Hand-over after the visit to the bag packer

The customer runs pick-and-place robots that lift pouches, bagged food and wrapped portions into cartons. Their present cups lose grip on bags that lie crooked, and thin film gets sucked inward until it shuts off the air. They need a bellows vacuum suction cup for bags, nominal size 40 mm. We expect to supply 5,000 a year.

What it must do:
- Hold 0.75 kg in a slow lift. Pull-off at least 15 N straight and 10 N sideways, at -60 kPa.
- Seal on a bag lying up to 20 degrees off level, and draw it up by at least 8 mm without a drive.
- Keep thin film from blocking the air, also when the cup is fully drawn in.
- Serve the freezer line and the oven line: -40 to 200 °C. Everything that touches a pack must be food-grade.

What it must fit:
- A G1/8 female port, 10 mm deep, in a flat face 30 mm across. The gripper feeds it through an 8 x 5.5 mm hose.
- No more than 50 mm from the port face to the free end, or it fouls the carton flaps.
- No more than 35 g on the arm, since each gripper carries several.

Fitters tighten cups to about 3 N m with an open-end spanner, but some lean on it and reach 10 N m. Night crews must be able to change worn parts by hand, with the threaded end left in the port. Any small piece that they take out for washing needs one spare in the pack.

We are a rubber moulder with a small machine shop. Our presses are loaded by hand, and one person assembles and tests at a bench, so nothing should need an assembly machine.

The designer's answer:

**1. What the bag asks of the cup**

The 0.75 kg payload weighs 7.4 N, so 15 N of pull-off gives a factor of two at rest. With the same factor, 0.4 kg can take about 9 m/s² of upward acceleration: 0.4 x (9.8 + 9) = 7.5 N.

A bag at 20 degrees puts one side of a 40 mm lip 40 x sin 20 = 13.7 mm above the other. That difference, the 8 mm lift and the 50 mm length limit settle the layout.

**2. Four folds, no more and no fewer**

A flat cup loses at once. Its lip overhangs a 24 mm shoulder by 8 mm a side, and within that width it would have to rise 6.8 mm on one side and drop as much on the other. A flat cup on a ball joint and spring plunger could, but it puts sliding metal into a wash area.

A bellows does both jobs in one piece of rubber. The folds are 30 mm across, at 5.1 mm pitch, with crests 2.8 mm high, which leaves 2.3 mm between crests. I count only the tilt that the gaps between crests give, before the crests meet on one side:
- three folds, two gaps: atan(4.6/15) = 17 degrees, too little
- four folds, three gaps: atan(6.9/15) = 25 degrees
- five folds: 5.1 mm more on a 44 mm reach is 49.1 mm on a level bag, but about 55 mm on a bag at 20 degrees, too long

The fold wall is 0.9 mm, thickened to 1.2 mm at the crests. Walls this thin let the bellows close easily, but held open they would go oval well before -60 kPa. They bear full vacuum only once they have stacked. That is the price of a soft cup: a heavy bag must be drawn in before the robot lifts it, and the customer has yet to say whether the robot can wait. If it can't, the folds need a thicker wall.

**3. A lip that seals on film**

The lip is a 30 degree cone, about 1 mm thick under the film guard's edge and 0.4 mm at the rim. The outer 6 mm or so stays smooth, because that band makes the seal. Ribs or a mould seam there would leak.

**4. Keeping film out of the throat**

The throat is 19.2 mm wide. Film over it would be drawn in with 290 mm² x 0.06 MPa = 17 N. A grid moulded in one with the cup would lock the mould's core inside. A loose metal mesh puts hard edges against film. So the guard is a separate flower-shaped rubber plug.

- Thirteen holes of 1.9 mm pass 37 mm², against 24 mm² in the 5.5 mm bore, so they are not the throttle. Each pulls on the film with only 0.17 N.
- Ten fingers, 27.6 mm across, rest their tips on the lip's cone. Ten ribs of the cup, 1.6 mm wide, stand in the 2.8 mm slots between them and stop the plug from turning.
- A 22.2 mm flange snaps in behind the throat. Low skids hold the wall 0.5 mm off it, so about 24 mm² stays open round the plug at rest if film covers the holes. Vacuum narrows this path as it draws the wall in.

The fingers also stiffen the middle of the lip. With the plug in, the cup suits packs that give, not hard curved ones. Frozen bags and wrapped portions may be just that, so we must ask the customer for samples; if the lip leaks on them, the fingers must be thinner.

**5. The end stop must not close the air way**

The plug's foot lands on the tip of the fitting after 10 mm. Empty folds allow this: three gaps of 2.3 mm and 2.9 mm under the shoulder make 9.8 mm, and the neck's flare gives the rest. But the plug's flange fills the top fold and keeps it from closing fully, so the flare, itself kept short for the reach, must give more, and the full travel needs a test.

A plain tube end could cover holes. The tip is therefore a ring from 7.6 to 9.2 mm across. The inner seven holes end within 7.5 mm and the outer six begin at 9.3 mm, so all thirteen stay open when the plug lands centred. The margin is only 0.05 mm a side; off centre, the ring covers the edges of some holes. The inner seven feed the bore directly. The outer six, 17 mm² in all, feed it through four 4 mm windows in the head, 50 mm².

Full vacuum over the folds' mean diameter of 25.5 mm closes them with about 511 mm² x 0.06 MPa = 31 N. On the 21 mm² ring that is 1.5 MPa, so denting of the plug's foot needs a test. If it closes holes, the plug must be of harder rubber.

**6. Rubber that comes off by hand**

Bonding the rubber to the metal would scrap both together, and a hose clamp needs a tool. Instead the neck snaps over a barbed stem. Its 11.5 mm bore stretches 9% on the 12.5 mm stem, which makes the seal. A 14 mm barb catches behind it, 0.75 mm a side. The stem is 0.6 mm longer than the neck, so the neck drops behind the barb before its end meets the floor. I estimate a hold of about 30 N, twice the pull-off, still to be tested.

A socket 4.5 mm deep covers the neck's end, so that bag corners cannot lift it. The gap round the neck lets water out, but it needs rinsing with the rubber off.

**7. The metal fitting**

The fitting holds about 4.7 cm³ of metal. In brass that is 40 g, over the whole limit by itself. In aluminium 6061-T6 it would be 13 g, in titanium grade 5 it is 21 g, and the oven line decides between them.

The thread relief is the weakest section: 8.4 mm outside and 5.5 mm inside, 32 mm². At 3 N m the thread pulls with about 3,000 / (0.2 x 9.73) = 1.5 kN, or 49 MPa, and torsion brings it to about 60 MPa. At 10 N m it is about 200 MPa. The sideways load adds only 10 MPa: 10 N x 45.5 mm on this section. Aluminium yields at 240 MPa when cold, but it softens at 200 °C, where 10 N m would overload it, and a rule of 3 N m won't stop a fitter who leans on the spanner. So the fitting is of titanium grade 5, which still yields above 400 MPa at that heat. It costs more, but one fitting serves both lines, and no aluminium one can stray to the ovens.

Thread tape could shed into food. A bought 10 x 2.5 mm silicone O-ring in a groove 1.9 mm deep seals on the port's flat face, squeezed by a fifth to a quarter.

**8. Making**

- Bellows cup: red food-grade silicone, 40 Shore A, pressed between two side blocks on a polished core, blown off and post-cured. The core's 27.6 mm crests stretch the throat by about half, so the compound needs high tear strength. The seam runs down the folds and stops below the lip.
- Flower plug: blue food-grade silicone, 60 Shore A, stiffer so that flange and fingers hold their shape. It is pressed between two plates, with a split middle plate for the waist, then post-cured.
- Fitting: turned from bar in one chucking, milled from both ends, drilled across, tumbled and anodised grey, since bare titanium tends to gall in a thread. Fine titanium swarf can catch fire, so it is cut with sharp tools and plenty of coolant, and cleared away often. The stem is 14.4 mm wide inside the socket, so the socket cutter passes the 14 mm barb.

**9. Assembly and service**

1. Roll the O-ring over the thread into its groove.
2. Wet the stem and push the neck on until the barb comes out inside.
3. Wet the plug, line up its slots with the ribs, hold the cup by its shoulder and push the flange through.
4. Tug both catches, then test for leaks and pull-off on a smooth plate at -60 kPa.
5. Pack the spare plug.
6. On site, screw the cup in with a 22 mm spanner, seated fully against the port. Beyond the socket's floor the flats leave only 0.8 mm of wall.

For service the rubber pulls off and the fitting stays. There are no cables, and the hose belongs to the gripper.

**10. Check against the brief**

- Nominal size 40 mm: met, the lip is 40 mm across.
- 15 N straight, 10 N sideways, 0.75 kg: to be tested, above all for folds going oval.
- Lift of 8 mm: 10 mm from a level bag. At 20 degrees the lip's centre starts 20 x (1 - cos 20) = 1.2 mm higher, which leaves 8.8 mm until the plug lands. Whether the folds close that far round its flange, and the lift under full load, are to be tested. Should the flange hold them open too far, it has to be narrower.
- Bag 20 degrees off level: the folds tilt 25 degrees at free length, and less as they close. The seal at that slope is to be tested.
- Reach of 50 mm: met when the cup hangs straight, at 44 mm, but not shown on a bag at 20 degrees. Turned 20 degrees about the middle of the folds, the low edge of the lip stands at 24 + 20 x cos 20 + 20 x sin 20 = 49.6 mm until vacuum draws it in. With 1 mm more between neck and folds it would stand at 50.6 mm and foul the flaps, so the folds sit close to the neck, and the stem's head is short enough to keep the lift. The turning point is a guess, so the reach is to be measured before release. Beyond 50 mm, neck and stem must be shortened.
- Mass of 35 g: met by estimate. The fitting's 21 g and 11 g of rubber, with one plug, make 32 g, to be weighed.
- Port: met. The 8 mm stud fits the 10 mm depth and the 26 mm collar fits the flat face.
- Tightening: met at 3 N m. At 10 N m the relief bears about 200 MPa, half of what the titanium takes at 200 °C; the 0.8 mm wall beside the flats is to be tested.
- -40 to 200 °C: within the silicone's rating. Grip and seals at both ends are to be tested.
- Film kept out, air open at full draw: all thirteen holes clear the stop if the plug lands centred. Thin film is to be tested.
- Spare plug: met, one is packed with each cup.
- Food-grade rubber: specified, but not shown until the suppliers declare both compounds, colours included, fit for food contact at 200 °C.
- Hand change: needs no tool, but the forces are to be tested. A plug pushed in dry may roll the ribs under.
- 5,000 a year without an assembly machine: all parts go together by hand. With the spares that means 5,000 cups and 10,000 plugs to press; whether presses and bench keep up is to be worked out from cure and bench times.

If the vacuum fails, the bag drops. Any safeguard against that belongs in the gripper. It needs a vacuum switch that stops the robot, and the robot a fence that keeps people out from under the bag.

design.py (build123d, millimetres) builds the pieces and their assembly, and ends with product, the parts list, where each made piece names the folder of its shop programs. Its other words: bodies: what moves as one, the first standing still; joins: how the copies of a body hold; joints: a tree, each at 0 in the pose drawn; holds_by: the pair that keeps a setting, or hand, or load; stops: copies that meet at the end of a range; order: each copy with the way it comes from, and how far; show: about six seconds of the product at work; stands: false if it is held, hung or bolted down; mounted: what a wall, door or bench holds; beside: lies by the product; flexes: a piece that bends as the hinge; part_of: the larger machine; carries: the load of its use; yearly: how many are made in a year; spec: the ratings, loads, sizes and flows of such a product; turn: leaves its place by turning; tools: tool points with their payload; tolerances: datums, sizes and fits that matter, by piece.

FILE: design.py
"""Bellows suction cup for bags, 40 mm, with a flower plug in its throat and a spare plug beside it."""

import math

from build123d import *


# Fitting; z = 0 at the end of the stud
THREAD_D = 9.728  # G1/8 male, ISO 228-1
THREAD_PITCH = 0.907
STUD_L = 8  # seven turns, and the relief
STUD_CHAMFER = 0.7
RELIEF_D = 8.4  # 32 mm2 round the bore: 200 MPa at 10 N m on a greased thread, of the 400 that titanium bears in the oven line's heat
RELIEF_W = 1.5
RELIEF_R = 0.5
COLLAR_D = 26
COLLAR_CHAMFER = 0.8  # on the port's side
COLLAR_H = 5  # from the mounting shoulder to the seat of the rubber
FLATS = 22
FLATS_H = 8  # for a 22 mm open-end spanner; over them the collar stays round
SOCKET_D = 20.4  # clears the neck all round, so that air and water get out
SOCKET_DEPTH = 4.5
SOCKET_CHAMFER = 0.5  # leads the neck in, whose mouth has the same
STEM_D = 12.5
STEM_L = 8.8
STEM_ROOT_D = 14.4  # in the socket the stem is wider than its barb, which the cutter must pass
RAMP_ANGLE = 30  # of the step from the root to the stem, and of the step in the neck's bore
BARB_D = 14
BARB_LAND = 0.5
HEAD_L = 5.7
NOSE_D = 12  # from here a 45 degree nose leads the neck on
NOSE_R = 1
TIP_D = 9.2  # the plug lands on a ring between its inner and outer holes, so all thirteen stay open
TIP_BORE = 7.6  # the bore's countersink, which takes in the seven inner holes
BORE_D = 5.5  # as wide as an 8 x 5.5 hose
BORE_CHAMFER = 0.5
WINDOW_D = 4
WINDOW_WEB = 1  # left under the tip
EDGE = 0.3

SEAT_Z = STUD_L + COLLAR_H
RIM_Z = SEAT_Z + SOCKET_DEPTH
FLATS_Z = STUD_L + FLATS_H
BARB_Z = SEAT_Z + STEM_L
TIP_Z = BARB_Z + HEAD_L
NOSE_Z = TIP_Z - (NOSE_D - TIP_D) / 2
WINDOW_Z = TIP_Z - WINDOW_WEB - WINDOW_D / 2

# Face seal, squeezed by a fifth to a quarter. The gripper's port needs a flat face as wide as the collar, with no sunk spot face.
SEAL_BORE = 10
SEAL_CORD = 2.5
GROOVE_D = 10.5  # stretches the ring by 5%, so that it stays on
GROOVE_W = 3.3
GROOVE_DEPTH = 1.9

# Bellows cup; z = 0 at the end of the neck. Neck and O-ring are drawn at their free sizes, into what they grip.
CUP_H = 39
LIP_D = 40
LIP_ANGLE = 30  # of the sealing cone
LIP_EDGE = 0.4
LIP_FLAT = 0.3
LIP_ROOT_Z = 33.2
SHOULDER_D = 24
SHOULDER_Z = 31
NECK_D = 20
NECK_END_D = 19.2  # hangs free in the socket, even when the stem has swelled the neck
NECK_TAPER = 1.5  # from there to the full neck
NECK_BORE = 11.5  # stretched 9% over the stem, which seals and grips it
NECK_MOUTH = STEM_ROOT_D + 0.4  # clears the root of the stem
NECK_L = STEM_L - 0.6  # drops behind the barb before its end meets the socket's floor, and then holds 30 N
NECK_ROOM_D = 15.6
FLARE_R = 3
INNER_FLARE_R = 1.8
FOLDS = 4
FOLD_D = 30
FOLD_PITCH = 5.1
FIRST_FOLD_Z = 11.3  # close to the neck, so that the lip stays within 50 mm of the port on a bag at 20 degrees
CREST_H = 2.8
LAND_RISE = 0.15  # the faces of a fold lean 3 degrees
FLANK_ANGLE = 30
ROOT_D = 21
ROOT_R = 0.5
ROUND_ROOT_D = 22.5  # the fold next to the neck has a round root
ROUND_ROOT_R = 1
SMALL_R = 0.6
BLEND_R = 1
WALL = 0.9
HOOP = 1.2  # wall at the crests; the folds bear the rated vacuum only once it has stacked them
RIBS = 10
RIB_W = 1.6
RIB_END_D = 18  # kept a little short, so that the ribs clear the plug's waist and spring back behind its flange
RIB_HUMP = 1.1  # over the plug's flat centre
RIB_NOSE = 0.8
RIB_NOSE_R = 0.8
RIB_FOOT_D = 19.6  # the inner end is raked back, and runs out in the throat
RIB_FOOT_Z = 32.9
RIB_TAIL_D = 29
SKID_H = 0.5  # low ribs hold the wall off the plug's flange: 24 mm2 of air way from the lip past the plug
SKID_END_D = 22.6
SKID_TOP_Z = 32.4
SEAM_W = 0.3  # where the mould's side blocks meet
SEAM_H = 0.1

FOLD_Z = [FIRST_FOLD_Z + k * FOLD_PITCH for k in range(FOLDS)]
LAND = CREST_H / 2 + LAND_RISE
THROAT_D = ROOT_D - 2 * WALL
THROAT_Z = FOLD_Z[-1] + FOLD_PITCH / 2
RIB_STEP = 360 / RIBS

# Flower plug; z = 0 at its foot
PLUG_H = 12  # from the foot to the flat centre
PLUG_SUNK = 2.5  # of the flat centre under the lip
PLUG_D = 27.6
CENTRE_D = 15.8
HUMP_D = 20.6
HUMP_RISE = 1.3
DIP_D = 25.2
WAVE_R = 2
FINGER_EDGE = 0.5
FINGER_ROOT = 3  # thickness at the waist
SLOT_W = 2.8
SLOT_DEPTH = 4
WAIST_D = 16.6
FLANGE_D = 22.2
FLANGE_Z = 2.1
CONE_D = 17.6
FOOT_D = 16
FOOT_H = 0.3
HOLE_D = 1.9
HOLE_PITCH = 2.8
SPOKES = 6

PLUG_Z = CUP_H - PLUG_SUNK - PLUG_H  # its foot, above the end of the neck

CUP_TURN = -31
SPARE_AT = (32, 7, 0)
SPARE_TURN = 129
LIP_Z = SEAT_Z + CUP_H
BELLOWS_Z = SEAT_Z + sum(FOLD_Z) / FOLDS
STROKE = SEAT_Z + PLUG_Z - TIP_Z  # until the plug lands on the stem; without a plug, folds, flare and lip give about 15
TILT = 25  # until the crests meet on one side
SHOW_TILT = 18
VACUUM = -0.6  # bar
PULL_OFF = 15  # N at that vacuum
SIDE_PULL = 10
PAYLOAD = 0.75  # kg, half of the pull-off


def tan(degrees):
    return math.tan(math.radians(degrees))


def lip_face(r):
    """Height of the sealing cone at radius r. The tips of the plug's fingers lie on it."""
    return CUP_H - (LIP_D / 2 - LIP_FLAT - r) * tan(LIP_ANGLE)


def vee(inset):
    """Radii of the knee and of the point of a fold's V, on the skin (inset 0) or inside it (inset WALL)."""
    point = ROOT_D / 2 + ROOT_R - (ROOT_R + inset) / math.sin(math.radians(FLANK_ANGLE))
    return point + (FOLD_PITCH / 2 - LAND + inset) / tan(FLANK_ANGLE), point


def throat_face(r, inset=WALL):
    """Height of the flank under the throat at radius r, or of the skids on it, behind which the plug's flange catches."""
    return THROAT_Z - (r - vee(inset)[1]) * tan(FLANK_ANGLE)


def flange_back(r):
    """Height of the back of the plug's flange at radius r, above its foot."""
    return throat_face(r, WALL + SKID_H) - PLUG_Z


FINGER_Z = lip_face(PLUG_D / 2) - PLUG_Z  # underside of the plug's finger tips
STEM_RAMP = (STEM_ROOT_D - STEM_D) / 2 * tan(RAMP_ANGLE)
NECK_RAMP = (NECK_MOUTH - NECK_BORE) / 2 * tan(RAMP_ANGLE)


def section(corners):
    """A section in the XZ plane through corners (r, z) or (r, z, radius)."""
    with BuildSketch(Plane.XZ) as sketch:
        Polygon(*[corner[:2] for corner in corners], align=None)
        for r, z, radius in (corner for corner in corners if len(corner) == 3):
            fillet(sketch.vertices().sort_by_distance((r, z, 0))[0], radius)
    return sketch.sketch


def make_fitting():
    """Stud, collar with spanner flats, socket for the neck, and a barbed stem with an open tip and four windows."""
    relief_z = STUD_L - RELIEF_W
    with BuildPart() as fitting:
        revolve(section([
            (0, 0), (THREAD_D / 2 - STUD_CHAMFER, 0), (THREAD_D / 2, STUD_CHAMFER),
            (THREAD_D / 2, relief_z), (RELIEF_D / 2, relief_z, RELIEF_R), (RELIEF_D / 2, STUD_L, RELIEF_R),
            (COLLAR_D / 2 - COLLAR_CHAMFER, STUD_L), (COLLAR_D / 2, STUD_L + COLLAR_CHAMFER),
            (COLLAR_D / 2, RIM_Z - EDGE), (COLLAR_D / 2 - EDGE, RIM_Z),
            (STEM_ROOT_D / 2, RIM_Z), (STEM_D / 2, RIM_Z + STEM_RAMP), (STEM_D / 2, BARB_Z),
            (BARB_D / 2, BARB_Z), (BARB_D / 2, BARB_Z + BARB_LAND), (NOSE_D / 2, NOSE_Z, NOSE_R),
            (TIP_D / 2, TIP_Z), (0, TIP_Z)]), Axis.Z)
        # socket for the neck, with a lead-in
        with BuildSketch(Plane.XY.offset(RIM_Z)):
            Circle(SOCKET_D / 2)
            Circle(STEM_ROOT_D / 2, mode=Mode.SUBTRACT)
        extrude(amount=-SOCKET_DEPTH, mode=Mode.SUBTRACT)
        chamfer(fitting.edges().sort_by_distance((0, SOCKET_D / 2, RIM_Z))[0], SOCKET_CHAMFER)
        # groove for the O-ring
        with BuildSketch(Plane.XY.offset(STUD_L)):
            Circle(GROOVE_D / 2 + GROOVE_W)
            Circle(GROOVE_D / 2, mode=Mode.SUBTRACT)
        extrude(amount=GROOVE_DEPTH, mode=Mode.SUBTRACT)
        # spanner flats
        with BuildSketch(Plane.XY.offset(STUD_L)):
            Rectangle(COLLAR_D, COLLAR_D)
            Rectangle(FLATS, COLLAR_D, mode=Mode.SUBTRACT)
        extrude(amount=FLATS_H, mode=Mode.SUBTRACT)
        # air way: the bore right through, countersunk at both ends, and two holes across the head
        for end, mouth in ((Plane.XY.reverse(), BORE_D + 2 * BORE_CHAMFER), (Plane.XY.offset(TIP_Z), TIP_BORE)):
            with Locations(end):
                CounterSinkHole(BORE_D / 2, mouth / 2, TIP_Z, counter_sink_angle=90)
        for plane in (Plane.XZ, Plane.YZ):
            with BuildSketch(plane):
                with Locations((0, WINDOW_Z)):
                    Circle(WINDOW_D / 2)
            extrude(amount=BARB_D, both=True, mode=Mode.SUBTRACT)
    return fitting.part


def folds(inset, crest, crest_radii):
    """Corners of the four folds, from the neck's flare to the knee under the throat."""
    half, land, (knee, point) = CREST_H / 2 - inset, LAND - inset, vee(inset)
    corners = []
    for z in FOLD_Z:
        corners += [(crest, z - half, crest_radii[0]), (crest, z + half, crest_radii[1])]
        if z == FOLD_Z[0]:
            corners += [(ROUND_ROOT_D / 2 - inset, level, ROUND_ROOT_R + inset) for level in (z + land, z + FOLD_PITCH - land)]
        else:
            corners += [(knee, z + land, BLEND_R), (point, z + FOLD_PITCH / 2, ROOT_R + inset), (knee, z + FOLD_PITCH - land, BLEND_R)]
    return corners[:-2]


def cup_skin():
    """The cup's outside as one solid, with the seam down both sides of the folds."""
    taper_z = SOCKET_DEPTH - SOCKET_CHAMFER
    outline = section([
        (0, 0), (NECK_END_D / 2, 0, SMALL_R), (NECK_END_D / 2, taper_z, BLEND_R),
        (NECK_D / 2, taper_z + NECK_TAPER, BLEND_R), (NECK_D / 2, FOLD_Z[0] - LAND, FLARE_R),
        *folds(0, FOLD_D / 2, (SMALL_R, BLEND_R)), (vee(0)[1], THROAT_Z, ROOT_R),
        (SHOULDER_D / 2, SHOULDER_Z, SMALL_R), (SHOULDER_D / 2, LIP_ROOT_Z, BLEND_R),
        (LIP_D / 2, CUP_H - LIP_EDGE), (LIP_D / 2, CUP_H), (0, CUP_H)])
    with BuildSketch(Plane.XZ) as seam:
        add(Plane.XZ.to_local_coords(outline))
        offset(amount=SEAM_H)
        with Locations((0, NECK_L)):
            Rectangle(LIP_D, SHOULDER_Z + BLEND_R - NECK_L, align=Align.MIN, mode=Mode.INTERSECT)
        mirror(about=Plane.YZ)
    with BuildPart() as skin:
        revolve(outline, Axis.Z)
        extrude(seam.sketch, SEAM_W / 2, both=True)
    return skin.part


def lip_rib():
    """One rib along +X: it follows the wave of the plug's fingers and runs out in the sealing cone."""
    level = PLUG_Z + PLUG_H
    with BuildPart() as rib:
        extrude(section([
            (RIB_FOOT_D / 2, RIB_FOOT_Z), (RIB_TAIL_D / 2, RIB_FOOT_Z), (RIB_TAIL_D / 2, lip_face(PLUG_D / 2)),
            (DIP_D / 2, lip_face(PLUG_D / 2) + EDGE, WAVE_R), (HUMP_D / 2, level + RIB_HUMP, BLEND_R),
            (RIB_END_D / 2, level + RIB_NOSE, RIB_NOSE_R)]), RIB_W / 2, both=True)
        flanks = rib.faces().filter_by(Axis.Y).edges()
        fillet([edge for edge in flanks if edge.center().Z > RIB_FOOT_Z + EDGE and edge.center().X < RIB_TAIL_D / 2 - EDGE], SMALL_R)
    return rib.part


def skids():
    """Two low ribs along +X, one on each side of the plug's flange: down the throat, and over the root of the next fold."""
    inset, end, crown = WALL + SKID_H, SKID_END_D / 2, THROAT_D / 2 - SKID_H
    half, root_z = THROAT_Z - throat_face(end, inset), THROAT_Z - FOLD_PITCH
    throat = [(crown, throat_face(crown, inset), BLEND_R + SKID_H), (end, THROAT_Z - half), (end, SKID_TOP_Z), (THROAT_D / 2, SKID_TOP_Z)]
    root = [(vee(inset)[1], root_z, ROOT_R + inset), (end, root_z - half), (end, root_z + half)]
    with BuildPart() as pair:
        for corners in (throat, root):
            extrude(section(corners), RIB_W / 2, both=True)
    return pair.part


def cup_room():
    """The cup's hollow as one solid: stepped neck bore, folds, throat and sealing cone, less the ribs and skids."""
    mouth, flare_z = NECK_MOUTH / 2, FOLD_Z[0] - LAND + WALL
    rib, pair = lip_rib(), skids()
    with BuildPart() as room:
        revolve(section([
            (0, 0), (mouth + SOCKET_CHAMFER, 0), (mouth, SOCKET_CHAMFER), (mouth, SOCKET_DEPTH), (NECK_BORE / 2, SOCKET_DEPTH + NECK_RAMP),
            (NECK_BORE / 2, NECK_L), (NECK_ROOM_D / 2, NECK_L, SMALL_R), (NECK_ROOM_D / 2, flare_z, INNER_FLARE_R),
            *folds(WALL, FOLD_D / 2 - HOOP, (WALL / 2, WALL / 2)), (THROAT_D / 2, throat_face(THROAT_D / 2), BLEND_R),
            (THROAT_D / 2, lip_face(THROAT_D / 2), BLEND_R), (LIP_D / 2 - LIP_FLAT, CUP_H), (0, CUP_H)]), Axis.Z)
        with PolarLocations(0, RIBS, RIB_STEP / 2):
            add(rib, mode=Mode.SUBTRACT)
            add(pair, mode=Mode.SUBTRACT)
    return room.part


def make_bellows_cup():
    """Neck, four folds, shoulder and ribbed lip, in one moulding of food-grade silicone, 40 Shore A."""
    skin, room = cup_skin(), cup_room()
    with BuildPart() as cup:
        add(skin)
        add(room, mode=Mode.SUBTRACT)
    return cup.part


def plug_spool():
    """The plug's round body: foot, coned flange, waist and waved disc."""
    with BuildPart() as spool:
        revolve(section([
            (0, 0), (FOOT_D / 2, 0), (FOOT_D / 2, FOOT_H), (CONE_D / 2, FOOT_H), (FLANGE_D / 2, FLANGE_Z),
            (FLANGE_D / 2, flange_back(FLANGE_D / 2)), (WAIST_D / 2, flange_back(WAIST_D / 2), BLEND_R),
            (WAIST_D / 2, PLUG_H - FINGER_ROOT, SMALL_R), (PLUG_D / 2, FINGER_Z), (PLUG_D / 2, FINGER_Z + FINGER_EDGE),
            (DIP_D / 2, FINGER_Z + FINGER_EDGE, WAVE_R), (HUMP_D / 2, PLUG_H + HUMP_RISE, WAVE_R),
            (CENTRE_D / 2, PLUG_H, WAVE_R), (0, PLUG_H)]), Axis.Z)
    return spool.part


def plug_slots():
    """Ten slots that part the disc into fingers, and take the cup's ribs."""
    with BuildSketch(Plane.XY.offset(PLUG_H - SLOT_DEPTH)) as slots:
        with PolarLocations(CENTRE_D / 2, RIBS, RIB_STEP / 2):
            Rectangle(PLUG_D / 2, SLOT_W, align=(Align.MIN, Align.CENTER))
    return slots.sketch


def plug_holes():
    """Thirteen air holes: one in the middle, two on each spoke."""
    with BuildSketch() as holes:
        Circle(HOLE_D / 2)
        for ring in (1, 2):
            with PolarLocations(ring * HOLE_PITCH, SPOKES):
                Circle(HOLE_D / 2)
    return holes.sketch


def make_flower_plug():
    """Keeps film out of the bellows while air passes. Silicone, 60 Shore A."""
    spool = plug_spool()
    with BuildPart() as plug:
        add(spool)
        extrude(plug_slots(), PLUG_H, mode=Mode.SUBTRACT)
        extrude(plug_holes(), PLUG_H, mode=Mode.SUBTRACT)
    return plug.part


def make_o_ring():
    with BuildPart() as ring:
        Torus((SEAL_BORE + SEAL_CORD) / 2, SEAL_CORD / 2)
    return ring.part


if __name__ == "__main__":
    plug = make_flower_plug()
    assembly = Compound(children=[
        Location((0, 0, 0)) * make_fitting(),  # Fitting-1
        Location((0, 0, STUD_L + GROOVE_DEPTH - SEAL_CORD / 2)) * make_o_ring(),  # O-ring-1
        Location((0, 0, SEAT_Z), (0, 0, CUP_TURN)) * make_bellows_cup(),  # Bellows cup-1
        Location((0, 0, SEAT_Z + PLUG_Z), (0, 0, CUP_TURN + 3 * RIB_STEP)) * plug,  # Flower plug-1
        Location(SPARE_AT, (0, 0, SPARE_TURN)) * plug,  # Flower plug-2
    ])

product = {
    "name": "Bellows vacuum suction cup 40 mm for bags, with flower plug",
    "yearly": 5000,
    "part_of": "robot vacuum gripper",
    "stands": False,
    "mounted": ["Fitting-1"],  # screwed into the gripper's G1/8 port at 3 N m, 10 at the most
    "beside": ["Flower plug-2"],  # the spare
    "pieces": {
        "Fitting": {"folder": "fitting", "material": "titanium grade 5", "finish": "#85878a anodised"},
        "Bellows cup": {"folder": "bellows_cup", "material": "silicone", "finish": "#cf2416 rubber"},
        "Flower plug": {"folder": "flower_plug", "material": "silicone", "finish": "#2c4a9e rubber"},
        "O-ring": {"bought": f"ORING {SEAL_BORE}x{SEAL_CORD}", "material": "silicone", "finish": "black rubber"},
    },
    # Only the cup's neck stays with the fitting; its lip moves with the plug
    "bodies": {"fitting": ["Fitting-1", "O-ring-1", "Bellows cup-1"], "lip": ["Flower plug-1"]},
    "joins": [
        ["O-ring-1", "Fitting-1", "press"],  # stretched onto the groove's inner wall
        ["Bellows cup-1", "Fitting-1", "snap"],  # stretched over the stem, behind the barb
        ["Flower plug-1", "Bellows cup-1", "snap"],  # flange behind the throat's skids, ribs in the slots
    ],
    # No drives: vacuum and the bag move the lip, and the rubber springs back.
    # The folds tilt toward every side, and less as they close
    "joints": [
        {"name": "bellows", "type": "turn-slide", "on": "fitting", "moves": "lip", "at": [0, 0, BELLOWS_Z],
         "axis": [0, 0, -1], "about": [0, 1, 0], "range": {"slide": [0, STROKE], "turn": [-TILT, TILT]},
         "flexes": "Bellows cup-1", "holds_by": "load"},
    ],
    "stops": [{"joint": "bellows.slide", "at": STROKE, "between": ["Flower plug-1", "Fitting-1"]}],
    # The lip seals and carries the bag; the point lies where the film rests on the plug
    "tools": [{"on": "Flower plug-1", "at": [0, 0, LIP_Z - PLUG_SUNK], "payload_kg": PAYLOAD}],
    "carries": [
        {"on": ["Bellows cup-1"], "newtons": PULL_OFF, "way": [0, 0, 1]},
        {"on": ["Bellows cup-1"], "newtons": SIDE_PULL, "way": [1, 0, 0]},
    ],
    # Neck and plug go in wetted with water. For the plug the cup is held by its shoulder, so that the folds stay open.
    "order": [
        {"put": ["Fitting-1"]},
        {"put": ["O-ring-1"], "from": [0, 0, -1], "travel": 12},
        {"put": ["Bellows cup-1"], "from": [0, 0, 1], "travel": 20},
        {"put": ["Flower plug-1"], "from": [0, 0, 1], "travel": 20},
        {"put": ["Flower plug-2"], "from": [0, 0, 1], "travel": 20},  # only packed with the cup
    ],
    "show": [
        {"move": {"bellows.turn": SHOW_TILT}, "seconds": 1.2},
        {"move": {"bellows.turn": -SHOW_TILT}, "seconds": 1.2},
        {"move": {"bellows.turn": 0, "bellows.slide": STROKE / 2}, "seconds": 1.2},
        {"move": {"bellows.slide": STROKE}, "seconds": 0.6},
        {"move": {"bellows.slide": STROKE}, "seconds": 0.8},
        {"move": {"bellows.slide": 0}, "seconds": 1},
    ],
    "tolerances": {
        "Fitting": {
            "general": "ISO 2768-mK",
            "datums": [[0, FLATS / 2, STUD_L], [0, COLLAR_D / 2, (FLATS_Z + RIM_Z) / 2]],
            "features": [
                {"at": [0, (GROOVE_D + GROOVE_W) / 2, STUD_L + GROOVE_DEPTH], "place": 0.05, "ra": 0.8},
                {"at": [0, STEM_D / 2, BARB_Z - 1], "size": "js11", "ra": 1.6},
            ],
        },
    },
    "spec": {
        "size": [None, LIP_D, LIP_Z],
        "grams": 32,  # on the arm, without the spare plug
        "celsius": [-40, 200],  # the rating of the rubber
        "mates": [["Fitting-1", "G1/8"]],
        "flows": [
            {"of": "air", "bar": VACUUM, "in": [0, 0, LIP_Z - PLUG_SUNK - 1], "out": [0, 0, 1], "bore": HOLE_D},
            {"of": "air", "bar": VACUUM, "in": [0, 0, LIP_Z - PLUG_SUNK - 1], "out": [0, 0, 1], "bore": HOLE_D,
             "open": {"bellows.slide": STROKE}},  # with the plug on its stop
            {"of": "air", "bar": VACUUM, "in": [0, 0, BELLOWS_Z], "out": [0, 0, 1], "bore": BORE_D},
        ],
    },
}
